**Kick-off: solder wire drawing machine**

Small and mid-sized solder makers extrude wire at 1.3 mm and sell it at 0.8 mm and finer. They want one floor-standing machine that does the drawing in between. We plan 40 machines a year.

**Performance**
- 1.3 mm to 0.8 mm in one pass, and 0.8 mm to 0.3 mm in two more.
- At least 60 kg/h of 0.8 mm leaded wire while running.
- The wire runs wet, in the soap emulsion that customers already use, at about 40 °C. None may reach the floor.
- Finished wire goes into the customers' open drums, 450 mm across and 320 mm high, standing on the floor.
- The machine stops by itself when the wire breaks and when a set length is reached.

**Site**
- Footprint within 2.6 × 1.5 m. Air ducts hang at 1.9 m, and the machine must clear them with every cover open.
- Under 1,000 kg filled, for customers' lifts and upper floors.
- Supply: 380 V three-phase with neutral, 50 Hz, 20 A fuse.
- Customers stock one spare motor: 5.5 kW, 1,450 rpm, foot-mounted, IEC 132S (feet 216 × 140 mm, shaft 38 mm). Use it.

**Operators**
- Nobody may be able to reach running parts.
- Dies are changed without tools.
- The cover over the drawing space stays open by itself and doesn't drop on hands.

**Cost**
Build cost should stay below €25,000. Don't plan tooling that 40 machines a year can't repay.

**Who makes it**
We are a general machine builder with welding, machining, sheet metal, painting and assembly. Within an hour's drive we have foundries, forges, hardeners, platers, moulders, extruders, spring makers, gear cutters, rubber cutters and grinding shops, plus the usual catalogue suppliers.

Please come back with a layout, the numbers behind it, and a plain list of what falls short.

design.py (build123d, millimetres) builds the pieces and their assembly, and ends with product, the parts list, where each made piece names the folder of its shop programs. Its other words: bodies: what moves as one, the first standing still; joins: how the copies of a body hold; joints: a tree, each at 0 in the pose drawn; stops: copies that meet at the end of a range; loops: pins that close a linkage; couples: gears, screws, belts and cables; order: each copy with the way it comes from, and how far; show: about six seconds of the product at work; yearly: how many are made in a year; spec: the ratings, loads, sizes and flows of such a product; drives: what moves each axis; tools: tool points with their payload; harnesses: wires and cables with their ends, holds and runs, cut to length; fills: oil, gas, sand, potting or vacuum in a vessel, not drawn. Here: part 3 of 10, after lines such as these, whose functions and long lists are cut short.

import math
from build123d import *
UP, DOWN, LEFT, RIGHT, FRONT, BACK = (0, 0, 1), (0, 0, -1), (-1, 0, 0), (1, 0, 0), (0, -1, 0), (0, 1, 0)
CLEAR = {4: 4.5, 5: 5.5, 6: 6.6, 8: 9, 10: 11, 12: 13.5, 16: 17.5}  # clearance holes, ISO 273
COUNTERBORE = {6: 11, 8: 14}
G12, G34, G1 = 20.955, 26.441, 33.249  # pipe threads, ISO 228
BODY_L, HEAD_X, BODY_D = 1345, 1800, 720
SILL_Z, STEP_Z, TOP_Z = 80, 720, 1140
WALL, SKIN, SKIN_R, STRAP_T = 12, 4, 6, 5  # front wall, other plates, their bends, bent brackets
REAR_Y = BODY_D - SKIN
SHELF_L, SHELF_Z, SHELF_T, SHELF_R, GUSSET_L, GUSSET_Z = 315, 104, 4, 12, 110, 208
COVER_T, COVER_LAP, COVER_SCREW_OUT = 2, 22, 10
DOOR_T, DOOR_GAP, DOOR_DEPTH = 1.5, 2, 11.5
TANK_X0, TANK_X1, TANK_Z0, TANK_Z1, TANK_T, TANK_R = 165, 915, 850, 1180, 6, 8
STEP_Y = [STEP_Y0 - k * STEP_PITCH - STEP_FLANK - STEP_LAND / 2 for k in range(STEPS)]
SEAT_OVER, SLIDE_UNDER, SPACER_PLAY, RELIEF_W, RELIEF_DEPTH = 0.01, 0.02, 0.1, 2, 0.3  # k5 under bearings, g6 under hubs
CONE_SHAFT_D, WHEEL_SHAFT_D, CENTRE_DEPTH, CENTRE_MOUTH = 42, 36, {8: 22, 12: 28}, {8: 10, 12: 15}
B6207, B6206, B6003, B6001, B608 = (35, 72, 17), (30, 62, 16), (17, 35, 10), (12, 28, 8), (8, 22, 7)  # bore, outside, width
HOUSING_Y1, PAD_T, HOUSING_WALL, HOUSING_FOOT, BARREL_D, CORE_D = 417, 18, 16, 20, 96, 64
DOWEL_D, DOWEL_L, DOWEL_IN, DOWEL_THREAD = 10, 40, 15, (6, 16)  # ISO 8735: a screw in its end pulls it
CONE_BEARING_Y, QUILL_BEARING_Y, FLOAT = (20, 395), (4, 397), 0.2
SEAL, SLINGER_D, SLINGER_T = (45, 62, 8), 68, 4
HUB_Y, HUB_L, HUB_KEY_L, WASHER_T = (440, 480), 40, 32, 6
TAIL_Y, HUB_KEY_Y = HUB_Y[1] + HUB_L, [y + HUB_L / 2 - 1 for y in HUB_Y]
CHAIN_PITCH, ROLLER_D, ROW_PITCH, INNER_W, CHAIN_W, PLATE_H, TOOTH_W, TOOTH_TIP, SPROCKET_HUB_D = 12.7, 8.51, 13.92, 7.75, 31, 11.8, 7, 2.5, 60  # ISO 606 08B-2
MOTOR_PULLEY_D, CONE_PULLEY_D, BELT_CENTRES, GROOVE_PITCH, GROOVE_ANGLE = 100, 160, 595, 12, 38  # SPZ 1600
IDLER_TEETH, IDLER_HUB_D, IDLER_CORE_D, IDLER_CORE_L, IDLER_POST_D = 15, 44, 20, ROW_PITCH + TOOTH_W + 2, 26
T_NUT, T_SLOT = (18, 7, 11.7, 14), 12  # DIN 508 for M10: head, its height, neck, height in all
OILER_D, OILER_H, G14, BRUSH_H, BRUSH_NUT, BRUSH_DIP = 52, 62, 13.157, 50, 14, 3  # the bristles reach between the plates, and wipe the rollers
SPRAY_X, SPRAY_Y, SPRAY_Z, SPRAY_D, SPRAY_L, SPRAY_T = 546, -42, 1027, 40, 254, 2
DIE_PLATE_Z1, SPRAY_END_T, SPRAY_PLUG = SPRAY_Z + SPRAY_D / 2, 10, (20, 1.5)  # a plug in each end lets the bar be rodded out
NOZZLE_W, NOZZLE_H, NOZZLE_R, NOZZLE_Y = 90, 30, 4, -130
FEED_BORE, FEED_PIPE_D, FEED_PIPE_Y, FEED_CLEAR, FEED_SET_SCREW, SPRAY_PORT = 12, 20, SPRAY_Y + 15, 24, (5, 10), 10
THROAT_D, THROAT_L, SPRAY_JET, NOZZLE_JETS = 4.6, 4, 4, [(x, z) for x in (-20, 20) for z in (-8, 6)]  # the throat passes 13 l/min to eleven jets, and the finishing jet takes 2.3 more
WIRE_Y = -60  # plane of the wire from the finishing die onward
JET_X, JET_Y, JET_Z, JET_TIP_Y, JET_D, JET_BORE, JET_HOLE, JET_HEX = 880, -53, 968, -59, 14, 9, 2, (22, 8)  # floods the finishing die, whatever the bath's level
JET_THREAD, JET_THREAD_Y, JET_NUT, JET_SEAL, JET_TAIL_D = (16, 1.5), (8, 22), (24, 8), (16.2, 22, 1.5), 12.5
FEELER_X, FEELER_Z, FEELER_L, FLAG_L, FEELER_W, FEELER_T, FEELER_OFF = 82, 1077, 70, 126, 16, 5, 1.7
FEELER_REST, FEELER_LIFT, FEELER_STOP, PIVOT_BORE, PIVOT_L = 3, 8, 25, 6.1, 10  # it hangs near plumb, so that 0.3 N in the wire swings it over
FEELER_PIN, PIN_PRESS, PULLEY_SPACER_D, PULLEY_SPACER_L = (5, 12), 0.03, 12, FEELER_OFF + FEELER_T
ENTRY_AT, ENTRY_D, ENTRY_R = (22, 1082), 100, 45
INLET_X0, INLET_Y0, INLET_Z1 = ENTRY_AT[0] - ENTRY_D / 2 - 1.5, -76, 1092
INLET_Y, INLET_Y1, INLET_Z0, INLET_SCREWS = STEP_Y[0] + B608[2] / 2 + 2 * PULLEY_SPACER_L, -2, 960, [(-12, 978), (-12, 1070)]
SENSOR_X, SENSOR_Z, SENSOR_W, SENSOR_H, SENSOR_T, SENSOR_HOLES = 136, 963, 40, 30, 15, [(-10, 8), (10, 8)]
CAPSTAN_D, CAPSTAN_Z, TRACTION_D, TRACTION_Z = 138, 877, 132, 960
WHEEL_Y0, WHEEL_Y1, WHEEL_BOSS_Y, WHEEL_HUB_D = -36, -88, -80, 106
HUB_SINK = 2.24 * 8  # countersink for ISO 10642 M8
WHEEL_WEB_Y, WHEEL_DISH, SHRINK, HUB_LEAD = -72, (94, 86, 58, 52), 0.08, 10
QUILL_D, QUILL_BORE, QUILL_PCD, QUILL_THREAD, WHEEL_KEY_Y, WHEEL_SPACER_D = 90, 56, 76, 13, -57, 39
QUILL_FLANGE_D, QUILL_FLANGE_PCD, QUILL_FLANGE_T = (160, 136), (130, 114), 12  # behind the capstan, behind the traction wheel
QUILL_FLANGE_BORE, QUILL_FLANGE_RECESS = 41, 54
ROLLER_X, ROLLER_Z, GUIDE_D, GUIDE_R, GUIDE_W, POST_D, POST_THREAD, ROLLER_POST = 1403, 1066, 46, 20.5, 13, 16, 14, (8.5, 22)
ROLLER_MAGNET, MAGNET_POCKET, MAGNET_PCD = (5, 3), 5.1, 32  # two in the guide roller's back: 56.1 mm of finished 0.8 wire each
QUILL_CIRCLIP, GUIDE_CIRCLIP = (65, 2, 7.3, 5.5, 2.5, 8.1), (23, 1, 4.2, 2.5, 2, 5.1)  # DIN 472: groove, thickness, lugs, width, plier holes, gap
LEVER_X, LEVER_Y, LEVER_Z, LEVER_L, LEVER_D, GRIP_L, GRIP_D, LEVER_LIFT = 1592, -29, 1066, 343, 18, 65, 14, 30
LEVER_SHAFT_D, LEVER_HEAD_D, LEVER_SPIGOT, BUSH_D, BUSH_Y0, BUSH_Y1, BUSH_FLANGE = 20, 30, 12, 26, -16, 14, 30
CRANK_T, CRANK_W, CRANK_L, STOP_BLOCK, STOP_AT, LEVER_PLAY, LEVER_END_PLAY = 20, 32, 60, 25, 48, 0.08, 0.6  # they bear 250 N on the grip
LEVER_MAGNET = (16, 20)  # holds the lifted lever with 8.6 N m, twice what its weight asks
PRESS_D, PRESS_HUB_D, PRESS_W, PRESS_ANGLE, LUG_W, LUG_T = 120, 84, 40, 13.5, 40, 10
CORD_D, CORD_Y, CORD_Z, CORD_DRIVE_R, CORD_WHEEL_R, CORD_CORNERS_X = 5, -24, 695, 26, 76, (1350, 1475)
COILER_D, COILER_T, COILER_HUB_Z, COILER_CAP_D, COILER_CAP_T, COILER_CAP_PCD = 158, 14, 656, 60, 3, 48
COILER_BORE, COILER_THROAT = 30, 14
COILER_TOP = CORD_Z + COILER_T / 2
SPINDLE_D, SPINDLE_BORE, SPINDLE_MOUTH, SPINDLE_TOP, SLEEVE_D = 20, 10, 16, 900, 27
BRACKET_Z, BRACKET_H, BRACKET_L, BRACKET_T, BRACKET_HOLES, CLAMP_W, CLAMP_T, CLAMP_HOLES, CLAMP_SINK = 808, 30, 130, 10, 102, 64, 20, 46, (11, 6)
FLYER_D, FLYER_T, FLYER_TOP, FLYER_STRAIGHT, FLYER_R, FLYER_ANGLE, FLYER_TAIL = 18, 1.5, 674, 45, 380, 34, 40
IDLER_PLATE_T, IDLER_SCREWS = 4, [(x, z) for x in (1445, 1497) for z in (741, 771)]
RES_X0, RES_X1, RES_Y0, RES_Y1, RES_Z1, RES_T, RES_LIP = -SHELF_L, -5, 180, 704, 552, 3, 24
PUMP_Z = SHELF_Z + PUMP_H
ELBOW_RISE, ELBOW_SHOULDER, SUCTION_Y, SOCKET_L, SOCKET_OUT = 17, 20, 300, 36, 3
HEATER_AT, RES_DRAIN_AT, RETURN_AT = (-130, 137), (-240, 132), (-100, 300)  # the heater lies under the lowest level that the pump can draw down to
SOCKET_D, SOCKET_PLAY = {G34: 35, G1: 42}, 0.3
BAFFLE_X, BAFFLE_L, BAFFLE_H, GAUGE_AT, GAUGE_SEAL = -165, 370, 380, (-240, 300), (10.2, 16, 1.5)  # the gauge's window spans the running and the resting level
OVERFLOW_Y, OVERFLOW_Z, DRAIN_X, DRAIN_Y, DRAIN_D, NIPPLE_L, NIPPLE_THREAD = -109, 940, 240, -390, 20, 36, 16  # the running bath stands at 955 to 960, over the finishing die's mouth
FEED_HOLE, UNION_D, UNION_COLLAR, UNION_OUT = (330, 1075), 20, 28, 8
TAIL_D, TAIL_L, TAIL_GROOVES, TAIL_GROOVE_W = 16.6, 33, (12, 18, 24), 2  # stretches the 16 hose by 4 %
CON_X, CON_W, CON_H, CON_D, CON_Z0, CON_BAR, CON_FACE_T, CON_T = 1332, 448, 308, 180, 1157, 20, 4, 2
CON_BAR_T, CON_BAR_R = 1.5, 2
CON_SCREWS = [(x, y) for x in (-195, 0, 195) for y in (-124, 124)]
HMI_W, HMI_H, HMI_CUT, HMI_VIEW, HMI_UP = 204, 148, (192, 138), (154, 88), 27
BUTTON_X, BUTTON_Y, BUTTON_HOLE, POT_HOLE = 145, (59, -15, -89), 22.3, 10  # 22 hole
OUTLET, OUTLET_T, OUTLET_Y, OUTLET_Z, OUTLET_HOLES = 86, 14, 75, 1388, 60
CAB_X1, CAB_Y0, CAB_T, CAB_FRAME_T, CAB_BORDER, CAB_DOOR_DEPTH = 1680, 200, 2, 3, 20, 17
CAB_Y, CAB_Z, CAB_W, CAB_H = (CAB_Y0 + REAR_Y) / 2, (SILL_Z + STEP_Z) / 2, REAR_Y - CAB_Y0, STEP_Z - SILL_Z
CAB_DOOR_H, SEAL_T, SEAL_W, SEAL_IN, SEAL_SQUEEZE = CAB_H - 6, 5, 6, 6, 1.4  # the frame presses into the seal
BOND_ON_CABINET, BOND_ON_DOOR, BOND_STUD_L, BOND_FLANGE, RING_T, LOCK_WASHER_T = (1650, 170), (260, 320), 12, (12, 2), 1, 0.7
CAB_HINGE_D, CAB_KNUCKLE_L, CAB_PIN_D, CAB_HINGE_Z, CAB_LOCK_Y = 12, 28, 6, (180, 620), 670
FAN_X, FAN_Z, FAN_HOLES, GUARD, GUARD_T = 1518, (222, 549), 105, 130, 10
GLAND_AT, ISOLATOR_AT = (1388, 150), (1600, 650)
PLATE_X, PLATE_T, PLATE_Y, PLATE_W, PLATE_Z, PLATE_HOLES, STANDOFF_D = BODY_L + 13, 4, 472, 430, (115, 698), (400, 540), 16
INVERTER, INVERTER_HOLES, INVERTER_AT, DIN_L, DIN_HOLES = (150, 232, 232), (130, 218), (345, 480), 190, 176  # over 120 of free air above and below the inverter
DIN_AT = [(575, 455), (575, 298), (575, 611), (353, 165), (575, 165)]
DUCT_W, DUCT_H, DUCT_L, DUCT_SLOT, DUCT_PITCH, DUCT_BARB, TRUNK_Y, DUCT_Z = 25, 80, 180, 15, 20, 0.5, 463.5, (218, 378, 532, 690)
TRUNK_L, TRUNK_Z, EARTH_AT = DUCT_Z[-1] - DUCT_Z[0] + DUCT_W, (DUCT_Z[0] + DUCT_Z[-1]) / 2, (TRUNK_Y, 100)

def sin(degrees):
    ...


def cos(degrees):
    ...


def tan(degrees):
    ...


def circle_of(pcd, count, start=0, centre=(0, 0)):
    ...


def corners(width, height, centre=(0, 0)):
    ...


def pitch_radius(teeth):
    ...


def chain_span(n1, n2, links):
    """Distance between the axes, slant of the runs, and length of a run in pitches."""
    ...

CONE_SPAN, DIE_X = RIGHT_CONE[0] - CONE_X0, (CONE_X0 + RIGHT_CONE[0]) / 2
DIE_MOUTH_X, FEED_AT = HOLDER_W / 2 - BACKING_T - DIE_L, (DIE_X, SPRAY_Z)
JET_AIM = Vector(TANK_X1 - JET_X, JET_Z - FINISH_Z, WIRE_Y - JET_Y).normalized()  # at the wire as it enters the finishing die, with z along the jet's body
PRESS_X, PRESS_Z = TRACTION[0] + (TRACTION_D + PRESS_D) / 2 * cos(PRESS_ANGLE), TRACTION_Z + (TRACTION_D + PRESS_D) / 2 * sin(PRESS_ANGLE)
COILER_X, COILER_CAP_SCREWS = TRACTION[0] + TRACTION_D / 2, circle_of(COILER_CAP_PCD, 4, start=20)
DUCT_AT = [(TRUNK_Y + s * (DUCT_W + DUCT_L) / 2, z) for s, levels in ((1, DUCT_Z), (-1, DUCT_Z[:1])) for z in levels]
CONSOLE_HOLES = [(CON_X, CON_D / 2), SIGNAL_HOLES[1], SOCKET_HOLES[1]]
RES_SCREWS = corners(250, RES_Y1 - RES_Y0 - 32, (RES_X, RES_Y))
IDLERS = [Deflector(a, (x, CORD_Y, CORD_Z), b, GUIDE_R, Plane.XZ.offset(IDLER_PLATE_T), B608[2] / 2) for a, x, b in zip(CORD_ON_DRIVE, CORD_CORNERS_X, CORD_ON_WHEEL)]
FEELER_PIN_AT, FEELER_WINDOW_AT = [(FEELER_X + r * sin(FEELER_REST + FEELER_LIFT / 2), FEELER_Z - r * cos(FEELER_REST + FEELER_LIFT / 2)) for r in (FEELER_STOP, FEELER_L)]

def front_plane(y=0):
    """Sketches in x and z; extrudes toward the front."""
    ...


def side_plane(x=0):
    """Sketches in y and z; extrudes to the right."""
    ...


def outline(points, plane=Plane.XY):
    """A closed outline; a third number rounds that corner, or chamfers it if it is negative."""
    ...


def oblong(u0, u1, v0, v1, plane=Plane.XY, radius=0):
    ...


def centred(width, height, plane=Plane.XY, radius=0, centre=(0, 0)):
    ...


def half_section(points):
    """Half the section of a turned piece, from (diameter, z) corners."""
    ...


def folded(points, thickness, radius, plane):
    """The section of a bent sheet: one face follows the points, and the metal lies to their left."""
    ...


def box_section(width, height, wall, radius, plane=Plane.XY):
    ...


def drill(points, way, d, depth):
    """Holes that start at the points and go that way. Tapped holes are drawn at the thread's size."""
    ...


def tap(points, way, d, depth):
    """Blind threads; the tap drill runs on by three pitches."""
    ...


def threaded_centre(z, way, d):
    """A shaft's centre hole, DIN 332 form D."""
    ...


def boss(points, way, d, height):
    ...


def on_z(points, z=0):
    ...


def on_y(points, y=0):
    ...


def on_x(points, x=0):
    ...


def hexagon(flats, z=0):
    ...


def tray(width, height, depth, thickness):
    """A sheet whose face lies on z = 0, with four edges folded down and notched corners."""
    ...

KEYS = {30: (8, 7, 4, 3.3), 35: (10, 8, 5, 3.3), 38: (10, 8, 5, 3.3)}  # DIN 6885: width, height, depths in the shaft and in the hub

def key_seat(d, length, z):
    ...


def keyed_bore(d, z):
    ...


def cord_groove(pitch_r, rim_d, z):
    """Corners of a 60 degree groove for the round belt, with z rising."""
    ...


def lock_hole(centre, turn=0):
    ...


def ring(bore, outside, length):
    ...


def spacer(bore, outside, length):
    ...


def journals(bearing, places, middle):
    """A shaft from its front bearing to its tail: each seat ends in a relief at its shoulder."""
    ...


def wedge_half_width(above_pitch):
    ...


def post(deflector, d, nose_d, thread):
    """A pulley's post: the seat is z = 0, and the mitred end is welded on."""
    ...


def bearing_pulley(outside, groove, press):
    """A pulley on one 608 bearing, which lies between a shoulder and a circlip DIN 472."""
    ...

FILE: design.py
def make_inlet_bracket():  # its outer end is turned forward as an upright strip, which guards the entry pulley's rim
    with BuildPart() as bracket:
        extrude(folded([(INLET_X0, INLET_Y0), (INLET_X0, INLET_Y), (TANK_X0, INLET_Y), (TANK_X0, INLET_Y1)], STRAP_T, SKIN_R, Plane.XY.offset(INLET_Z0)), INLET_Z1 - INLET_Z0)
        drill(on_x(INLET_SCREWS, TANK_X0), LEFT, CLEAR[6], STRAP_T)
        drill([(FEELER_X, INLET_Y, FEELER_Z)], BACK, 5, STRAP_T)  # pivot
        drill(on_y([FEELER_PIN_AT], INLET_Y), BACK, FEELER_PIN[0] - PIN_PRESS, STRAP_T)  # stop pin
        drill(on_y([ENTRY_AT], INLET_Y), BACK, CLEAR[8], STRAP_T)
        drill([(SENSOR_X + x, INLET_Y, SENSOR_Z + z) for x, z in SENSOR_HOLES], BACK, 4, STRAP_T)
        extrude(centred(24, 14, front_plane(INLET_Y), 6, FEELER_WINDOW_AT), -STRAP_T, mode=Mode.SUBTRACT)  # room for the pulley's screw
    return bracket.part


def make_feeler():  # the wire comes down from the entry pulley, turns 84 degrees under the feeler's, and so holds the flag to the sensor
    spare = math.degrees(0.15 / FEELER_STOP)  # the slot is wider than the pin, but no longer than its travel
    with BuildPart() as feeler:
        extrude(oblong(-FEELER_W / 2, FEELER_W / 2, -FLAG_L, FEELER_W / 2 + 1, radius=3), FEELER_T)
        with BuildSketch():
            with BuildLine(mode=Mode.PRIVATE):
                travel = CenterArc((0, 0), FEELER_STOP, 270 - FEELER_LIFT / 2 + spare, FEELER_LIFT - 2 * spare)
            SlotArc(travel, FEELER_PIN[0] + 0.4)
        extrude(amount=FEELER_T, mode=Mode.SUBTRACT)
        drill([(0, 0, 0)], UP, PIVOT_BORE, FEELER_T)
        drill([(0, -FEELER_L, 0)], UP, 8, FEELER_T)
    return feeler.part


SPRAY_HOLES = [
    (FEED_PIPE_D, BACK, [DIE_X - SPRAY_X]),  # feed
    (SPRAY_PORT, FRONT, [DIE_X - SPRAY_X + s * 25 for s in (-1, 1)]),  # into the nozzle
    (SPRAY_JET, (0, -cos(25), -sin(25)), [s * (SPRAY_L / 2 - 10) for s in (-1, 1)]),  # jets on the wires beside the cones
    (SPRAY_JET, (0, -sin(15), -cos(15)), [DIE_X + DIE_MOUTH_X - SPRAY_JET - SPRAY_X]),  # on the first dies
]


def make_spray_bar():
    with BuildPart() as bar:
        boss([(-SPRAY_L / 2, 0, 0)], RIGHT, SPRAY_D, SPRAY_L)
        drill([(-SPRAY_L / 2, 0, 0)], RIGHT, SPRAY_D - 2 * SPRAY_T, SPRAY_L)
        for d, way, places in SPRAY_HOLES:
            drill([(x, 0, 0) for x in places], way, d, SPRAY_D)
    return bar.part


def make_spray_bar_end():
    return ring(SPRAY_PLUG[0], SPRAY_D, SPRAY_END_T)


def make_nozzle():
    with BuildPart() as nozzle:
        extrude(box_section(NOZZLE_W, NOZZLE_H, SPRAY_T, NOZZLE_R, front_plane()), SPRAY_Y - NOZZLE_Y)
        drill([(-NOZZLE_W, 0, 0)], RIGHT, SPRAY_D, 2 * NOZZLE_W)  # coped to the bar
        drill([(DIE_MOUTH_X - SPRAY_JET, y - SPRAY_Y, 0) for y in STEP_Y if NOZZLE_Y + SPRAY_JET < y < SPRAY_Y - SPRAY_D / 2], DOWN, SPRAY_JET, NOZZLE_H)  # jets on the dies below
    return nozzle.part


def make_nozzle_plate():  # its jets fall along the channel, on the front dies and their wires
    with BuildPart() as plate:
        extrude(centred(NOZZLE_W, NOZZLE_H, radius=NOZZLE_R), SPRAY_T)
        drill(on_z(NOZZLE_JETS), UP, SPRAY_JET, SPRAY_T)
    return plate.part


def grooved_tail(root, tail=TAIL_D, bore=FEED_BORE):
    """Corners of a hose tail, from its first groove round to its bore."""
    grooves = [(d, root + z + step) for z in TAIL_GROOVES for d, step in ((tail, 0), (tail - 1, 0), (tail - 1, TAIL_GROOVE_W), (tail, TAIL_GROOVE_W))]
    return [*grooves, (tail, root + TAIL_L - 3), (tail - 2, root + TAIL_L), (bore, root + TAIL_L)]


def make_wall_union():  # a grooved tail for the 16 hose on each side of the wall
    tail = [(TAIL_D, UNION_OUT), *grooved_tail(UNION_OUT)]
    body = [(UNION_COLLAR, -UNION_OUT, -0.5), (UNION_COLLAR, 0), (UNION_D, 0), (UNION_D, UNION_OUT, -0.5)]
    with BuildPart() as union:
        revolve(half_section([(d, -z) for d, z in tail[::-1]] + body + tail), Axis.Z)
    return union.part


def make_feed_pipe():  # welded into the spray bar's back, it passes through die plate and wall; a metering throat, and a grooved tail for the 16 hose
    d, root, step = FEED_PIPE_D - 0.1, WALL + 12, FEED_PIPE_Y + THROAT_L
    with BuildPart() as pipe:
        revolve(half_section([(FEED_BORE, step), (THROAT_D, step), (THROAT_D, FEED_PIPE_Y), (d, FEED_PIPE_Y), (d, root), (TAIL_D, root + 2), *grooved_tail(root)]), Axis.Z)
    return pipe.part


def make_finishing_jet():  # goes through the tank's back, sealed under its hexagon; a nut behind the wall keeps its aim
    d, seat, root, floor = JET_THREAD[0], -TANK_T - JET_SEAL[2], JET_THREAD_Y[1], JET_Y - JET_HOLE
    with BuildPart() as jet:
        revolve(half_section([(0, JET_TIP_Y), (JET_D, JET_TIP_Y, -1), (JET_D, seat), (d, seat), (d, root, -1), (JET_TAIL_D, root), *grooved_tail(root, JET_TAIL_D, JET_BORE),
                              (JET_BORE, floor), (0, floor - JET_BORE / 2 * tan(20))]), Axis.Z)
        with BuildSketch(Plane.XY.offset(seat)):
            RegularPolygon(JET_HEX[0] / 2, 6, major_radius=False)
            Circle(JET_D / 2, mode=Mode.SUBTRACT)
        extrude(amount=-JET_HEX[1])
        drill([(0, 0, JET_Y)], tuple(JET_AIM), JET_HOLE, JET_D)
    return jet.part


# ---------------------------------------------------------------- Capstan, traction wheel and pressure lever

def make_quill():  # housing seat 6206
    seat, front, rear = B6206[1], QUILL_BEARING_Y[0] + B6206[2], QUILL_BEARING_Y[1] - FLOAT
    clip, end = rear + B6206[2] + 2 * FLOAT, HOUSING_Y1 + 5
    groove = [(seat, clip + 2.15), (QUILL_CIRCLIP[0], clip + 2.15), (QUILL_CIRCLIP[0], clip), (seat, clip)]  # DIN 472
    with BuildPart() as quill:
        revolve(half_section([(seat, 0, -0.5), (QUILL_D - 0.05, 0, -0.5), (QUILL_D - 0.05, end - 3), (QUILL_D - 2, end), (seat, end, -1), *groove, (seat, rear), (QUILL_BORE, rear), (QUILL_BORE, front), (seat, front)]), Axis.Z)
        tap(on_z(circle_of(QUILL_PCD, 4, 45)), UP, 6, QUILL_THREAD)
    return quill.part


def wall_flange(d, pcd):
    """Holds a quill to the front wall, and clamps its front bearing."""
    face, spigot, end = -QUILL_FLANGE_T, B6206[1] - 0.05, QUILL_BEARING_Y[0]
    with BuildPart() as flange:
        revolve(half_section([(QUILL_FLANGE_BORE, face), (d, face, -2), (d, 0), (spigot, 0), (spigot, end, -0.5), (QUILL_FLANGE_RECESS, end), (QUILL_FLANGE_RECESS, 0), (QUILL_FLANGE_BORE, 0)]), Axis.Z)
        for holes, size in ((circle_of(QUILL_PCD, 4, 45), 6), (circle_of(pcd, 3, -90), 8)):
            drill(on_z(holes, face), UP, CLEAR[size], QUILL_FLANGE_T)
            drill(on_z(holes, face), UP, COUNTERBORE[size], QUILL_FLANGE_T / 2)
    return flange.part


def make_quill_flange():
    return wall_flange(QUILL_FLANGE_D[0], QUILL_FLANGE_PCD[0])


def make_traction_flange():
    return wall_flange(QUILL_FLANGE_D[1], QUILL_FLANGE_PCD[1])


def make_wheel_shaft():  # shaft seat 6206
    tip = WHEEL_BOSS_Y + 2
    with BuildPart() as shaft:
        revolve(half_section([(0, tip), (B6206[0] - SLIDE_UNDER, tip, -1), *journals(B6206, QUILL_BEARING_Y, WHEEL_SHAFT_D)]), Axis.Z)
        for y in (WHEEL_KEY_Y, *HUB_KEY_Y):
            extrude(key_seat(B6206[0], HUB_KEY_L, y), 10, mode=Mode.SUBTRACT)
        threaded_centre(tip, UP, 8)
        threaded_centre(TAIL_Y - 2, DOWN, 12)
    return shaft.part


def wheel_dish():
    """Corners of the cast hollow in a hub's face, from the rim to the boss."""
    return [(WHEEL_DISH[0], WHEEL_Y1 + 1), (WHEEL_DISH[1], WHEEL_WEB_Y, 4), (WHEEL_DISH[2], WHEEL_WEB_Y, 4), (WHEEL_DISH[3], WHEEL_BOSS_Y)]


def make_wheel_hub():
    rim, lead, face = WHEEL_HUB_D + SHRINK, WHEEL_HUB_D - 0.2, WHEEL_Y1 + 1  # the hot ring drops over the lead, and shrinks onto the rim
    with BuildPart() as hub:
        revolve(half_section([(B6206[0], WHEEL_Y0, -1), (rim, WHEEL_Y0, -0.5), (rim, face + HUB_LEAD + 0.5), (lead, face + HUB_LEAD), (lead, face), *wheel_dish(), (B6206[0], WHEEL_BOSS_Y)]), Axis.Z)
        extrude(keyed_bore(B6206[0], WHEEL_BOSS_Y), WHEEL_Y0 - WHEEL_BOSS_Y, mode=Mode.SUBTRACT)  # keyed hub 30
    return hub.part


def make_capstan_ring():
    lip = CAPSTAN_D + 4
    with BuildPart() as tyre:
        revolve(half_section([(WHEEL_HUB_D, WHEEL_Y0, -1), (lip, WHEEL_Y0, -1), (lip, WHEEL_Y0 - 3), (CAPSTAN_D, WHEEL_Y0 - 7), (CAPSTAN_D, WHEEL_Y1 + 8), (lip, WHEEL_Y1 + 4), (lip, WHEEL_Y1, -1), (WHEEL_HUB_D, WHEEL_Y1)]), Axis.Z)
    return tyre.part


def make_traction_ring():
    with BuildPart() as tyre:
        revolve(half_section([(WHEEL_HUB_D, WHEEL_Y0, -1), (TRACTION_D, WHEEL_Y0, -1), (TRACTION_D, WHEEL_Y1, -2), (WHEEL_HUB_D, WHEEL_Y1)]), Axis.Z)
    return tyre.part


def make_hub_washer():
    with BuildPart() as washer:
        revolve(half_section([(CLEAR[8], 0), (42, 0), (42, WASHER_T, -1), (HUB_SINK, WASHER_T), (CLEAR[8], WASHER_T - (HUB_SINK - CLEAR[8]) / 2)]), Axis.Z)
    return washer.part


def make_wheel_spacer():
    return spacer(B6206[0] + SPACER_PLAY, WHEEL_SPACER_D, HUB_L)


def make_quill_spacer():
    return spacer(B6206[0] + SPACER_PLAY, WHEEL_SPACER_D, HUB_Y[0] - QUILL_BEARING_Y[1] - B6206[2])


def make_cord_pulley():  # clamped behind the traction wheel
    rim, back = 2 * CORD_DRIVE_R + 6, CORD_Y + 8
    with BuildPart() as pulley:
        revolve(half_section([(B6206[0], WHEEL_Y0), (rim, WHEEL_Y0), *cord_groove(CORD_DRIVE_R, rim, CORD_Y), (rim, back, -0.5), (WHEEL_SPACER_D, back, 1), (WHEEL_SPACER_D, QUILL_BEARING_Y[0], -0.5), (B6206[0], QUILL_BEARING_Y[0], -1)]), Axis.Z)
        drill([(0, 0, WHEEL_Y0 + 3.7)], LEFT, 4, rim / 2)  # set screw
    return pulley.part


def make_guide_pulley():
    with BuildPart() as pulley:
        add(bearing_pulley(GUIDE_D, cord_groove(GUIDE_R, GUIDE_D, 0), 0.012))
        drill(on_z(circle_of(MAGNET_PCD, 2), -GUIDE_W / 2), UP, MAGNET_POCKET, ROLLER_MAGNET[1])  # the one that the wire turns carries magnets
    return pulley.part


def make_roller_post():
    (bore, d), length = ROLLER_POST, -WIRE_Y - B608[2] / 2
    with BuildPart() as piece:
        revolve(half_section([(bore, 0), (d, 0), (d, length - 9), (11.5, length - 4), (11.5, length), (bore, length)]), Axis.Z)
    return piece.part

def make_lever():
    root, shoulder, neck = LEVER_SHAFT_D / 2 + 0.5, LEVER_HEAD_D / 2, LEVER_L - GRIP_L
    with BuildPart() as lever:
        revolve(half_section([(0, root), (LEVER_SPIGOT - 0.05, root), (LEVER_SPIGOT - 0.05, shoulder), (LEVER_D, shoulder), (LEVER_D, neck - 4), (GRIP_D - 3, neck), (GRIP_D, LEVER_L - 20), (GRIP_D - 4, LEVER_L, 2), (0, LEVER_L)]), Axis.Z)
    return lever.part


def make_lever_hub():  # pinned to the shaft in front of the wall
    front, back = 2 * LEVER_Y - BUSH_Y0, BUSH_Y0 - LEVER_END_PLAY / 2
    with BuildPart() as hub:
        revolve(half_section([(LEVER_SHAFT_D, front), (LEVER_HEAD_D, front, -1.5), (LEVER_HEAD_D, back, -0.5), (LEVER_SHAFT_D, back)]), Axis.Z)
        drill([(0, 0, LEVER_Y)], RIGHT, LEVER_SPIGOT, LEVER_HEAD_D)
        drill([(0, -LEVER_HEAD_D, LEVER_Y)], BACK, CROSS_D, 2 * LEVER_HEAD_D)  # cross pin
    return hub.part


def make_lever_shaft():  # goes in from behind, with its crank welded on
    front, shank, end = 2 * LEVER_Y - BUSH_Y0, LEVER_SHAFT_D - LEVER_PLAY, BUSH_Y1 + CRANK_T + 6
    with BuildPart() as shaft:
        revolve(half_section([(0, front), (shank, front, -1), (shank, end, -1), (0, end)]), Axis.Z)
        drill([(0, -LEVER_SHAFT_D, LEVER_Y)], BACK, CROSS_D, 2 * LEVER_SHAFT_D)
    return shaft.part


def make_lever_bush():
    with BuildPart() as bush:
        revolve(half_section([(LEVER_SHAFT_D, BUSH_Y0), (BUSH_FLANGE, BUSH_Y0, -0.5), (BUSH_FLANGE, 0), (BUSH_D + 0.04, 0), (BUSH_D + 0.04, WALL), (BUSH_D - 0.5, WALL + 1), (BUSH_D - 0.5, BUSH_Y1), (LEVER_SHAFT_D, BUSH_Y1)]), Axis.Z)
    return bush.part


def make_lever_crank():  # meets the stop when the lever is lifted, and its magnet keeps it there
    half = CRANK_W / 2
    with BuildPart() as crank:
        extrude(oblong(-half, half, -half, CRANK_L, radius=6), CRANK_T)
        drill([(0, 0, 0)], UP, LEVER_SHAFT_D, CRANK_T)
        drill([(-half, STOP_AT, CRANK_T / 2)], RIGHT, LEVER_MAGNET[0], CRANK_W)
    return crank.part


def make_lever_stop():
    with BuildPart() as stop:
        extrude(centred(STOP_BLOCK, STOP_BLOCK), STOP_BLOCK)
    return stop.part


def make_lever_lug():
    half, top = LUG_W / 2, LEVER_Z - LEVER_D / 2 - PRESS_Z
    with BuildPart() as lug:
        extrude(outline([(-half, top), (-half, -half, 12), (half, -half, 12), (half, top)]), LUG_T)
        drill([(0, 0, 0)], UP, 12, LUG_T)
    return lug.part


def make_wheel_axle():
    back, face, seat, end, d = LEVER_Y + LUG_T / 2, LEVER_Y - LUG_T / 2, WIRE_Y + B6001[2], WIRE_Y - B6001[2], B6001[0]
    with BuildPart() as axle:
        revolve(half_section([(0, back), (11.95, back), (11.95, face), (16, face), (16, seat), (d, seat), (d, end), (11.5, end), (11.5, end - 1.1), (d, end - 1.1), (d, end - 3, -0.5), (0, end - 3)]), Axis.Z)
    return axle.part


# ---------------------------------------------------------------- Coiler

def make_coiler_bracket():
    foot, arm, split_y = BRACKET_L / 2, CLAMP_W / 2, WIRE_Y + 0.5
    with BuildPart() as bracket:
        extrude(outline([(-foot, 0), (-foot, -BRACKET_T), (-arm, -BRACKET_T, 7), (-arm, split_y), (arm, split_y), (arm, -BRACKET_T, 7), (foot, -BRACKET_T), (foot, 0)]), BRACKET_H / 2, both=True)
        drill([(0, WIRE_Y, -BRACKET_H / 2)], UP, SPINDLE_D, BRACKET_H)
        drill([(s * BRACKET_HOLES / 2, 0, 0) for s in (-1, 1)], FRONT, CLEAR[8], BRACKET_T)
        tap([(s * CLAMP_HOLES / 2, split_y, 0) for s in (-1, 1)], BACK, 6, 14)
    return bracket.part


def make_coiler_clamp():
    holes = [(s * CLAMP_HOLES / 2, -CLAMP_T, 0) for s in (-1, 1)]
    with BuildPart() as clamp:
        extrude(outline([(-CLAMP_W / 2, -0.5), (-CLAMP_W / 2, -CLAMP_T, 2), (CLAMP_W / 2, -CLAMP_T, 2), (CLAMP_W / 2, -0.5)]), BRACKET_H / 2, both=True)
        drill([(0, 0, -BRACKET_H / 2)], UP, SPINDLE_D, BRACKET_H)
        drill(holes, BACK, CLEAR[6], CLAMP_T)
        drill(holes, BACK, *CLAMP_SINK)
    return clamp.part


def make_coiler_spindle():  # stands still; the wire drops through it
    shoulder, journal, clip = BRACKET_Z - BRACKET_H / 2, B6003[0], COILER_TOP - 2 * B6003[2]
    with BuildPart() as spindle:
        revolve(half_section([(SPINDLE_MOUTH, SPINDLE_TOP), (SPINDLE_D - 2, SPINDLE_TOP), (SPINDLE_D, SPINDLE_TOP - 4), (SPINDLE_D, shoulder), (SLEEVE_D, shoulder), (SLEEVE_D, COILER_TOP + 2), (22, COILER_TOP + 2), (22, COILER_TOP),
                              (journal, COILER_TOP), (journal, clip), (16.2, clip), (16.2, clip - 1.1), (journal, clip - 1.1), (journal, clip - 4, -0.5),
                              (SPINDLE_BORE, clip - 4), (SPINDLE_BORE, SPINDLE_TOP - (SPINDLE_MOUTH - SPINDLE_BORE) * cos(30))]), Axis.Z)
    return spindle.part


def make_coiler_pulley():
    under, seat = COILER_TOP - COILER_T, COILER_TOP - 2 * B6003[2]
    with BuildPart() as pulley:
        revolve(half_section([(FLYER_D, COILER_HUB_Z), (32, COILER_HUB_Z), (32, FLYER_TOP - 4), (46, FLYER_TOP + 3), (46, under), (COILER_D, under), *cord_groove(CORD_WHEEL_R, COILER_D, CORD_Z), (COILER_D, COILER_TOP),
                              (B6003[1], COILER_TOP), (B6003[1], seat), (COILER_BORE, seat), (COILER_BORE, FLYER_TOP + 2), (COILER_THROAT, FLYER_TOP + 2), (COILER_THROAT, FLYER_TOP), (FLYER_D, FLYER_TOP)]), Axis.Z)
        tap(on_z(COILER_CAP_SCREWS, COILER_TOP), DOWN, 4, 9)
        drill([(0, 0, COILER_HUB_Z + 7)], BACK, 5, 16)  # set screw
    return pulley.part


def make_coiler_cap():
    with BuildPart() as cap:
        add(ring(COILER_BORE, COILER_CAP_D, COILER_CAP_T))
        drill(on_z(COILER_CAP_SCREWS), UP, CLEAR[4], COILER_CAP_T)
    return cap.part


def make_coiler_tube():
    with BuildPart() as tube:
        with BuildLine(Plane.XZ):
            Line((0, 0), (0, -FLYER_STRAIGHT))
            bow = CenterArc((FLYER_R, -FLYER_STRAIGHT), FLYER_R, 180, FLYER_ANGLE)
            Line(bow @ 1, bow @ 1 + (bow % 1) * FLYER_TAIL)
        with BuildSketch():
            Circle(FLYER_D / 2)
            Circle(FLYER_D / 2 - FLYER_T, mode=Mode.SUBTRACT)
        sweep()
    return tube.part


def make_idler_plate():
    with BuildPart() as plate:
        extrude(outline([(1433, 783, 4), (1433, 738, 4), (1396, 722, 4), (1396, 694, 8), (1422, 694, 8), (1430, STEP_Z, 4), (1492, STEP_Z, 4), (1497, 704, 6), (1525, 704, 8), (1525, 728, 4), (1509, 738, 4), (1509, 783, 4)], front_plane()), IDLER_PLATE_T)
        drill(on_y(IDLER_SCREWS), FRONT, CLEAR[5], IDLER_PLATE_T)
    return plate.part


def make_left_idler_post():
    return post(IDLERS[0], POST_D, 11.5, 8)


def make_right_idler_post():
    return post(IDLERS[1], POST_D, 11.5, 8)


# ---------------------------------------------------------------- Reservoir and ports

def gauge_bolts():
    return [(GAUGE_AT[0], GAUGE_AT[1] + s * OIL_LEVEL_GAUGE_C / 2) for s in (-1, 1)]


def make_reservoir_shell():
    with BuildPart() as shell:
        extrude(folded([(RES_Y0 + RES_LIP, RES_Z1), (RES_Y0, RES_Z1), (RES_Y0, SHELF_Z), (RES_Y1, SHELF_Z), (RES_Y1, RES_Z1), (RES_Y1 - RES_LIP, RES_Z1)], RES_T, RES_T, side_plane(RES_X0 + RES_T)), RES_X1 - RES_X0 - 2 * RES_T)
        drill(on_z(RES_SCREWS, RES_Z1), DOWN, 7, RES_T)  # weld nuts M5
        drill(on_y([HEATER_AT], RES_Y1), FRONT, SOCKET_D[G1] + SOCKET_PLAY, RES_T)
        drill(on_y([RES_DRAIN_AT], RES_Y1), FRONT, SOCKET_D[G34] + SOCKET_PLAY, RES_T)
        drill(on_y(gauge_bolts(), RES_Y1), FRONT, OIL_LEVEL_GAUGE_BOLT + 0.5, RES_T)
    return shell.part


def make_reservoir_end():
    with BuildPart() as end:
        extrude(oblong(RES_Y0, RES_Y1, SHELF_Z, RES_Z1, side_plane(), 2 * RES_T), RES_T)
    return end.part


def make_suction_end():
    with BuildPart() as end:
        add(make_reservoir_end())
        drill([(0, SUCTION_Y, PUMP_Z)], RIGHT, SOCKET_D[G34] + SOCKET_PLAY, RES_T)
    return end.part


def make_baffle():  # the returning emulsion passes the heater and drops its fines on its way round to the strainer
    y, z = RES_Y0 + RES_T, SHELF_Z + RES_T
    with BuildPart() as baffle:
        extrude(outline([(y, z + 10), (y + 10, z), (y + BAFFLE_L, z), (y + BAFFLE_L, z + BAFFLE_H, 10), (y, z + BAFFLE_H)], side_plane()), RES_T)
    return baffle.part


def make_reservoir_lid():
    with BuildPart() as lid:
        extrude(oblong(RES_X0, RES_X1, RES_Y0 + RES_T, RES_Y1 - RES_T, radius=4), COVER_T)
        drill(on_z(RES_SCREWS), UP, CLEAR[5], COVER_T)
        drill(on_z([RETURN_AT]), UP, 36, COVER_T)  # return hose and vent
    return lid.part


def make_small_socket():  # G3/4 port
    return ring(G34, SOCKET_D[G34], SOCKET_L)


def make_large_socket():  # G1 port
    return ring(G1, SOCKET_D[G1], SOCKET_L)


def make_drain_nipple():  # G3/4 male
    with BuildPart() as nipple:
        revolve(half_section([(DRAIN_D, 0), (G34, 0), (G34, NIPPLE_L - 1.2), (G34 - 2.4, NIPPLE_L), (DRAIN_D, NIPPLE_L)]), Axis.Z)
    return nipple.part


# ---------------------------------------------------------------- Console and cabinet

def console_bar(length):
    with BuildPart() as bar:
        extrude(box_section(CON_BAR, CON_BAR, CON_BAR_T, CON_BAR_R, Plane.YZ), length / 2, both=True)
        extrude(outline([(-length / 2, CON_BAR / 2), (CON_BAR - length / 2, -CON_BAR / 2), (length / 2 - CON_BAR, -CON_BAR / 2), (length / 2, CON_BAR / 2)]), CON_BAR, both=True, mode=Mode.INTERSECT)  # mitres
    return bar.part


def make_console_rail():
    return console_bar(CON_W)


def make_console_stile():
    return console_bar(CON_H)


def make_console_face():
    with BuildPart() as face:
        extrude(centred(CON_W, CON_H, radius=2), CON_FACE_T)
        extrude(centred(CON_W - 76, CON_H - 76, radius=6), CON_FACE_T, mode=Mode.SUBTRACT)
        drill(on_z(CON_SCREWS), UP, 4, CON_FACE_T)
    return face.part


def make_console_shell():
    with BuildPart() as shell:
        extrude(folded([(CON_W / 2, 0), (CON_W / 2, CON_H), (-CON_W / 2, CON_H), (-CON_W / 2, 0)], CON_T, CON_T, front_plane(CON_D - CON_FACE_T)), CON_D - CON_BAR - 2 * CON_FACE_T)
        drill([(-CON_W / 2, OUTLET_Y + s * OUTLET_HOLES / 2, OUTLET_Z - CON_Z0) for s in (-1, 1)], RIGHT, CLEAR[4], CON_T)
        drill([(-CON_W / 2, OUTLET_Y, OUTLET_Z - CON_Z0)], RIGHT, 46, CON_T)
    return shell.part


def make_console_plinth():
    with BuildPart() as plinth:
        tray(CON_W + 4 * CON_T, CON_D + 2 * CON_T, CON_Z0 - TOP_Z, CON_T)
        drill([(x - CON_X, y - CON_D / 2 - CON_T, 0) for x, y in CONSOLE_HOLES], DOWN, 40, CON_T)
    return plinth.part


def make_console_back():
    with BuildPart() as back:
        extrude(centred(CON_W - 2 * CON_BAR - 2, CON_H - 2 * CON_BAR - 2, radius=2), -CON_T)
        drill(on_z(CON_SCREWS), DOWN, CLEAR[4], CON_T)
    return back.part


def make_control_panel():
    *buttons, knob = [(s * BUTTON_X, y, 0) for s in (-1, 1) for y in BUTTON_Y]
    with BuildPart() as panel:
        add(make_console_back())
        extrude(centred(*HMI_CUT, centre=(0, HMI_UP)), -CON_T, mode=Mode.SUBTRACT)
        drill(buttons, DOWN, BUTTON_HOLE, CON_T)
        drill([knob], DOWN, POT_HOLE, CON_T)
        for x, y, _ in buttons[2::2]:
            extrude(centred(3.2, 4, centre=(x, y + 11)), -CON_T, mode=Mode.SUBTRACT)  # notches for the selector's and the run button's keys
    return panel.part


def make_cabinet_shell():
    with BuildPart() as shell:
        extrude(folded([(CAB_Y0, STEP_Z), (CAB_Y0, SILL_Z), (REAR_Y, SILL_Z)], CAB_T, CAB_T, side_plane(BODY_L)), CAB_X1 - CAB_FRAME_T - BODY_L)
        extrude(outline([(BODY_L, STEP_Z), (BODY_L, STEP_Z - SKIN_R), (BODY_L + SKIN_R, STEP_Z)], front_plane()), -BODY_D, mode=Mode.SUBTRACT)  # clears the side's bend
        for z in FAN_Z:
            drill([(FAN_X, CAB_Y0, z)], BACK, 115, CAB_T)
            drill(on_y(corners(FAN_HOLES, FAN_HOLES, (FAN_X, z)), CAB_Y0), BACK, CLEAR[4], CAB_T)
        drill(on_y([GLAND_AT], CAB_Y0), BACK, 20.2, CAB_T)
    return shell.part


def make_cabinet_back():
    low, end = SILL_Z + CAB_T, CAB_X1 - CAB_FRAME_T
    with BuildPart() as back:
        extrude(outline([(BODY_L, low), (end, low), (end, STEP_Z), (BODY_L + SKIN_R, STEP_Z), (BODY_L, STEP_Z - SKIN_R)], front_plane(REAR_Y)), CAB_T)
        drill(on_y([ISOLATOR_AT], REAR_Y), FRONT, 12, CAB_T)
        drill(on_y(corners(ISOLATOR_E, ISOLATOR_E, ISOLATOR_AT), REAR_Y), FRONT, CLEAR[4], CAB_T)
    return back.part


def make_cabinet_frame():
    with BuildPart() as frame:
        extrude(outline([(-CAB_W / 2, -CAB_H / 2, 2 * CAB_T), (CAB_W / 2, -CAB_H / 2), (CAB_W / 2, CAB_H / 2), (-CAB_W / 2, CAB_H / 2)]), -CAB_FRAME_T)
        extrude(centred(CAB_W - 2 * CAB_BORDER, CAB_H - 2 * CAB_BORDER, radius=4), -CAB_FRAME_T, mode=Mode.SUBTRACT)
    return frame.part


def make_cabinet_door():
    with BuildPart() as leaf:
        tray(CAB_W, CAB_DOOR_H, CAB_DOOR_DEPTH - DOOR_GAP, DOOR_T)
        extrude(lock_hole((CAB_LOCK_Y - CAB_Y, 0)), -DOOR_T, mode=Mode.SUBTRACT)
    return leaf.part


def make_door_liner():  # stiffens the door, and backs its seal all round
    inset = 2 * DOOR_T + SOCKET_PLAY
    with BuildPart() as liner:
        extrude(centred(CAB_W - inset, CAB_DOOR_H - inset, radius=DOOR_T), CAB_FRAME_T)
        extrude(centred(CAB_W - 2 * CAB_BORDER, CAB_H - 2 * CAB_BORDER, radius=4), CAB_FRAME_T, mode=Mode.SUBTRACT)
    return liner.part


def make_door_seal():  # soft PU foam, 5 kPa at this squeeze: 33 N at the lock
    with BuildPart() as seal:
        extrude(centred(CAB_W - 2 * SEAL_IN, CAB_DOOR_H - 2 * SEAL_IN, radius=SEAL_W + 2), SEAL_T)
        extrude(centred(CAB_W - 2 * (SEAL_IN + SEAL_W), CAB_DOOR_H - 2 * (SEAL_IN + SEAL_W), radius=2), SEAL_T, mode=Mode.SUBTRACT)
    return seal.part


def make_standoff():
    return ring(6, STANDOFF_D, PLATE_X - BODY_L)


def make_mounting_plate():
    tapped = [(y + s * DIN_HOLES / 2, z) for y, z in DIN_AT for s in (-1, 1)] + corners(*INVERTER_HOLES, INVERTER_AT)
    tapped += [(y + s * DUCT_L / 3, z) for y, z in DUCT_AT for s in (-1, 1)] + [(TRUNK_Y, TRUNK_Z + s * TRUNK_L / 3) for s in (-1, 1)]
    with BuildPart() as plate:
        extrude(oblong(-PLATE_W / 2, PLATE_W / 2, *[z - CAB_Z for z in PLATE_Z], radius=5), PLATE_T)
        drill(on_z(corners(*PLATE_HOLES)), UP, CLEAR[6], PLATE_T)
        drill([(y - PLATE_Y, z - CAB_Z, 0) for y, z in tapped], UP, 4, PLATE_T)
    return plate.part


# ---------------------------------------------------------------- Bought: fasteners, bearings and seals

CAP_HEAD = {4: (7, 3), 5: (8.5, 4), 6: (10, 5), 8: (13, 6), 10: (16, 8), 12: (18, 10)}  # ISO 4762: head, key
BUTTON_HEAD = {4: (7.6, 2.2, 2.5), 5: (9.5, 2.75, 3), 6: (10.5, 3.3, 4), 8: (14, 4.4, 5)}  # ISO 7380: head, height, key
HEX = {4: (7, 2.8, 3.2), 5: (8, 3.5, 4.7), 6: (10, 4, 5.2), 8: (13, 5.3, 6.8), 10: (16, 6.4, 8.4), 12: (18, 7.5, 10.8), 16: (24, 10, 14.8)}  # flats, bolt head, nut
WASHERS = {6: (6.4, 12, 1.6), 8: (8.4, 16, 1.6), 10: (10.5, 20, 2), 12: (13, 24, 2.5)}  # ISO 7089


def make_cap_screw(d, length):
    head, key = CAP_HEAD[d]
    with BuildPart() as screw:
        revolve(half_section([(0, -length), (d, -length), (d, 0), (head, 0), (head, 0.9 * d), (head - 0.2 * d, d), (0, d)]), Axis.Z)
        extrude(hexagon(key, d), -0.55 * d, mode=Mode.SUBTRACT)
    return screw.part


def make_button_screw(d, length):
    head, height, key = BUTTON_HEAD[d]
    with BuildPart() as screw:
        revolve(half_section([(0, -length), (d, -length), (d, 0), (head, 0), (head, 0.15 * height), (0.9 * head, 0.4 * height), (1.25 * key, height), (0, height)]), Axis.Z)
        extrude(hexagon(key, height), -0.6 * height, mode=Mode.SUBTRACT)
    return screw.part


def make_countersunk_screw(d, length):
    with BuildPart() as screw:
        revolve(half_section([(0, -length), (d, -length), (d, -0.62 * d), (2.24 * d, 0), (0, 0)]), Axis.Z)
        extrude(hexagon(BUTTON_HEAD[d][2]), -0.4 * d, mode=Mode.SUBTRACT)
    return screw.part


def make_bolt(d, length):
    with BuildPart() as bolt:
        extrude(hexagon(HEX[d][0]), HEX[d][1])
        boss([(0, 0, 0)], DOWN, d, length)
    return bolt.part


def make_set_screw(d, length):
    with BuildPart() as screw:
        boss([(0, 0, 0)], DOWN, d, length)
        extrude(hexagon(d / 2), -d / 2, mode=Mode.SUBTRACT)
    return screw.part


def make_shoulder_screw(d, length, thread, thread_l):
    head, height = {6: (10, 4.5), 8: (13, 5.5)}[d]
    with BuildPart() as screw:
        revolve(half_section([(0, -length - thread_l), (thread, -length - thread_l), (thread, -length), (d, -length), (d, 0), (head, 0), (head, height), (0, height)]), Axis.Z)
        extrude(hexagon(d / 2, height), -3, mode=Mode.SUBTRACT)
    return screw.part


def make_socket_plug(d, length):
    with BuildPart() as plug:
        boss([(0, 0, 0)], UP, d, length)
        extrude(hexagon(d / 2, length), -length / 2, mode=Mode.SUBTRACT)
    return plug.part


def make_nut(d, flats=None, height=None):
    with BuildPart() as nut:
        extrude(hexagon(flats or HEX[d][0]), height or HEX[d][2])
        drill([(0, 0, 0)], UP, d, height or HEX[d][2])
    return nut.part


def make_lock_nut(d):
    flats, _, height = HEX[d]
    with BuildPart() as nut:
        add(make_nut(d))
        revolve(half_section([(d, height), (0.94 * flats, height), (0.8 * flats, height + 0.3 * d), (d, height + 0.3 * d)]), Axis.Z)
    return nut.part


def make_washer(d):
    return ring(*WASHERS[d])


def make_bond_stud():  # the flange gives the ring terminal a bare face
    with BuildPart() as stud:
        boss([(0, 0, 0)], DOWN, *BOND_FLANGE)
        revolve(half_section([(0, 0), (6, 0), (6, BOND_STUD_L, -0.5), (0, BOND_STUD_L)]), Axis.Z)
    return stud.part


def make_lock_washer():
    with BuildPart() as washer:
        add(ring(6.4, 11, 0.7))
        drill(on_z(circle_of(11, 12)), UP, 1.6, 0.7)
    return washer.part


def make_pin(d, length, way=UP):
    with BuildPart() as pin:
        boss([(0, 0, 0)], way, d, length)
    return pin.part


def make_pull_dowel():
    with BuildPart() as dowel:
        revolve(half_section([(0, 0), (DOWEL_D, 0, -1), (DOWEL_D, DOWEL_L, -0.5), (0, DOWEL_L)]), Axis.Z)
        tap([(0, 0, DOWEL_L)], DOWN, *DOWEL_THREAD)
    return dowel.part


CROSS_D = 6  # nominal diameter: that of the drilled hole
CROSS_L = 30  # length
CROSS_WALL = 1.2  # wall thickness
CROSS_CHAMFER = 1.3  # length of the tapered ends
CROSS_SLOT = 0.7  # slot width, fitted


def make_cross_pin():
    with BuildPart() as pin:
        with Locations((0, 0, -CROSS_L / 2)):
            Cylinder(CROSS_D / 2, CROSS_L)
            chamfer(pin.edges().filter_by(GeomType.CIRCLE), CROSS_CHAMFER, 0.5 * CROSS_WALL)
            Cylinder(CROSS_D / 2 - CROSS_WALL, CROSS_L, mode=Mode.SUBTRACT)
        with Locations((0, -CROSS_D / 2, -CROSS_L / 2)):
            Box(CROSS_SLOT, CROSS_D, CROSS_L, mode=Mode.SUBTRACT)
    return pin.part


def make_key(d, length):
    with BuildPart() as key:
        extrude(key_seat(d, length, 0), KEYS[d][1])
    return key.part


def make_circlip(inside, outside):
    with BuildPart() as clip:
        add(ring(inside, outside, 1))
        extrude(oblong(0, outside, -outside / 12, outside / 12), 1, mode=Mode.SUBTRACT)
    return clip.part


def make_inner_ring(bore, outside, width):
    return ring(bore, bore + 0.32 * (outside - bore), width)


def make_outer_ring(bore, outside, width):
    return ring(bore + 0.32 * (outside - bore) + 0.1, outside, width)


def make_lip_seal():
    shaft, outside, width = SEAL
    with BuildPart() as seal:
        revolve(half_section([(outside, 0), (outside, width), (shaft + 2, width), (shaft, 2.5), (shaft, 1.5), (shaft + 4, 1), (shaft + 5, width - 2), (outside - 4, width - 2), (outside - 4, 0)]), Axis.Z)
    return seal.part


def make_o_ring(bore, cord):
    with BuildPart() as seal:
        Torus((bore + cord) / 2, cord / 2)
    return seal.part


# ---------------------------------------------------------------- Bought: drive parts and dies

def chain_wheel(teeth, hub, length):
    pitch_r, seat = pitch_radius(teeth), 0.505 * ROLLER_D + 0.05
    tip, root = 2 * (pitch_r + TOOTH_TIP), 2 * pitch_r - 7
    rows = [p for z in (0, ROW_PITCH) for p in [(hub, z), (root, z), (tip, z + 1.5), (tip, z + TOOTH_W - 1.5), (root, z + TOOTH_W), (hub, z + TOOTH_W)]]
    flank = (pitch_r - seat * cos(62), seat * sin(62))
    mouth = (flank[0] + 6 * sin(62), flank[1] + 6 * cos(62))
    with BuildSketch() as gap:
        with BuildLine():
            ThreePointArc(flank, (pitch_r - seat, 0), (flank[0], -flank[1]))
            Polyline((flank[0], -flank[1]), (mouth[0], -mouth[1]), mouth, flank)
        make_face()
    with BuildPart() as sprocket:
        revolve(half_section([(0, 0), *rows[1:], (hub, length), (0, length)]), Axis.Z)
        with BuildSketch():
            with PolarLocations(0, teeth):
                add(gap.sketch)
        extrude(amount=ROW_PITCH + TOOTH_W, mode=Mode.SUBTRACT)
    return sprocket.part


def make_sprocket(teeth, bore):
    with BuildPart() as sprocket:
        add(chain_wheel(teeth, SPROCKET_HUB_D, HUB_L))
        extrude(keyed_bore(bore, 0), HUB_L, mode=Mode.SUBTRACT)
    return sprocket.part


def make_idler_sprocket():  # its bearings aren't drawn
    with BuildPart() as sprocket:
        add(chain_wheel(IDLER_TEETH, IDLER_HUB_D, IDLER_CORE_L - 1.5))
        drill([(0, 0, 0)], UP, IDLER_CORE_D + SPACER_PLAY, IDLER_CORE_L)
    return sprocket.part


def make_t_nut():
    head, thickness, neck, height = T_NUT
    with BuildPart() as nut:
        extrude(centred(head, head), -thickness)
        extrude(centred(head, neck), height - thickness)
        drill([(0, 0, -thickness)], UP, 10, height)
    return nut.part


def make_chain(chain, phase):  # inner and outer plates are drawn as one, as wide as the pins
    n1, n2, links = chain
    (centres, slant, run), r1, r2 = chain_span(*chain), pitch_radius(n1), pitch_radius(n2)
    wrap, pins = n2 * (0.5 - slant / 180), []
    for s in (phase + k for k in range(links)):
        if s < run:
            pins.append(Vector(r1 * sin(slant), r1 * cos(slant)) + Vector(cos(slant), -sin(slant)) * s * CHAIN_PITCH)
        elif s < run + wrap:
            pins.append(Vector(centres, 0) + Vector(0, r2).rotate(Axis.Z, -slant - (s - run) * 360 / n2))
        elif s < 2 * run + wrap:
            pins.append(Vector(centres + r2 * sin(slant), -r2 * cos(slant)) - Vector(cos(slant), sin(slant)) * (s - run - wrap) * CHAIN_PITCH)
        else:
            pins.append(Vector(0, -r1).rotate(Axis.Z, slant - (s - 2 * run - wrap) * 360 / n1))
    rims = []
    for side in (1, -1):  # each plate is round at its pins and waisted between them
        waists = [(p + q) / 2 + (q - p).normalized().rotate(Axis.Z, 90) * side * 0.36 * PLATE_H for p, q in zip(pins[-1:] + pins, pins)]
        crowns = [p + (q - o).normalized().rotate(Axis.Z, 90) * side * PLATE_H / 2 for o, p, q in zip(pins[-1:] + pins, pins, pins[1:] + pins[:1])]
        rims.append(Wire([Edge.make_three_point_arc(a, b, c) for a, b, c in zip(waists, crowns, waists[1:] + waists[:1])]))
    plates, inner, outer = Face(rims[0], rims[1:]), (ROW_PITCH - INNER_W) / 2, (ROW_PITCH + INNER_W) / 2
    with BuildPart() as loop:
        for z0, z1 in ((-CHAIN_W / 2, -outer), (-inner, inner), (outer, CHAIN_W / 2)):
            extrude(Pos(0, 0, z0) * plates, z1 - z0, dir=UP)
        boss([(p.X, p.Y, -outer - 1) for p in pins], UP, ROLLER_D, 2 * outer + 2)
    return loop.part


def make_v_belt():
    r1, r2 = CONE_PULLEY_D / 2, MOTOR_PULLEY_D / 2
    slant = math.degrees(math.asin((r1 - r2) / BELT_CENTRES))
    a, b = (r1 * sin(slant), r1 * cos(slant)), (BELT_CENTRES + r2 * sin(slant), r2 * cos(slant))
    top, bottom = wedge_half_width(2) - 0.02, wedge_half_width(-6) - 0.02
    with BuildPart() as belt:
        with BuildLine() as path:
            Line(a, b)
            ThreePointArc(b, (BELT_CENTRES + r2, 0), (b[0], -b[1]))
            Line((b[0], -b[1]), (a[0], -a[1]))
            ThreePointArc((a[0], -a[1]), (-r1, 0), a)
        sweep(outline([(2, -top), (2, top), (-6, bottom), (-6, -bottom)], Plane((*a, 0), (sin(slant), cos(slant), 0), (cos(slant), -sin(slant), 0))), path.wire())
    return belt.part


def make_chain_oiler():
    with BuildPart() as oiler:
        revolve(half_section([(0, -12), (G14, -12), (G14, 0), (22, 0), (OILER_D, 12, 3), (OILER_D, OILER_H - 4, 3), (24, OILER_H - 4), (24, OILER_H), (0, OILER_H)]), Axis.Z)
        drill([(0, 0, -12)], UP, 5, 12)
    return oiler.part
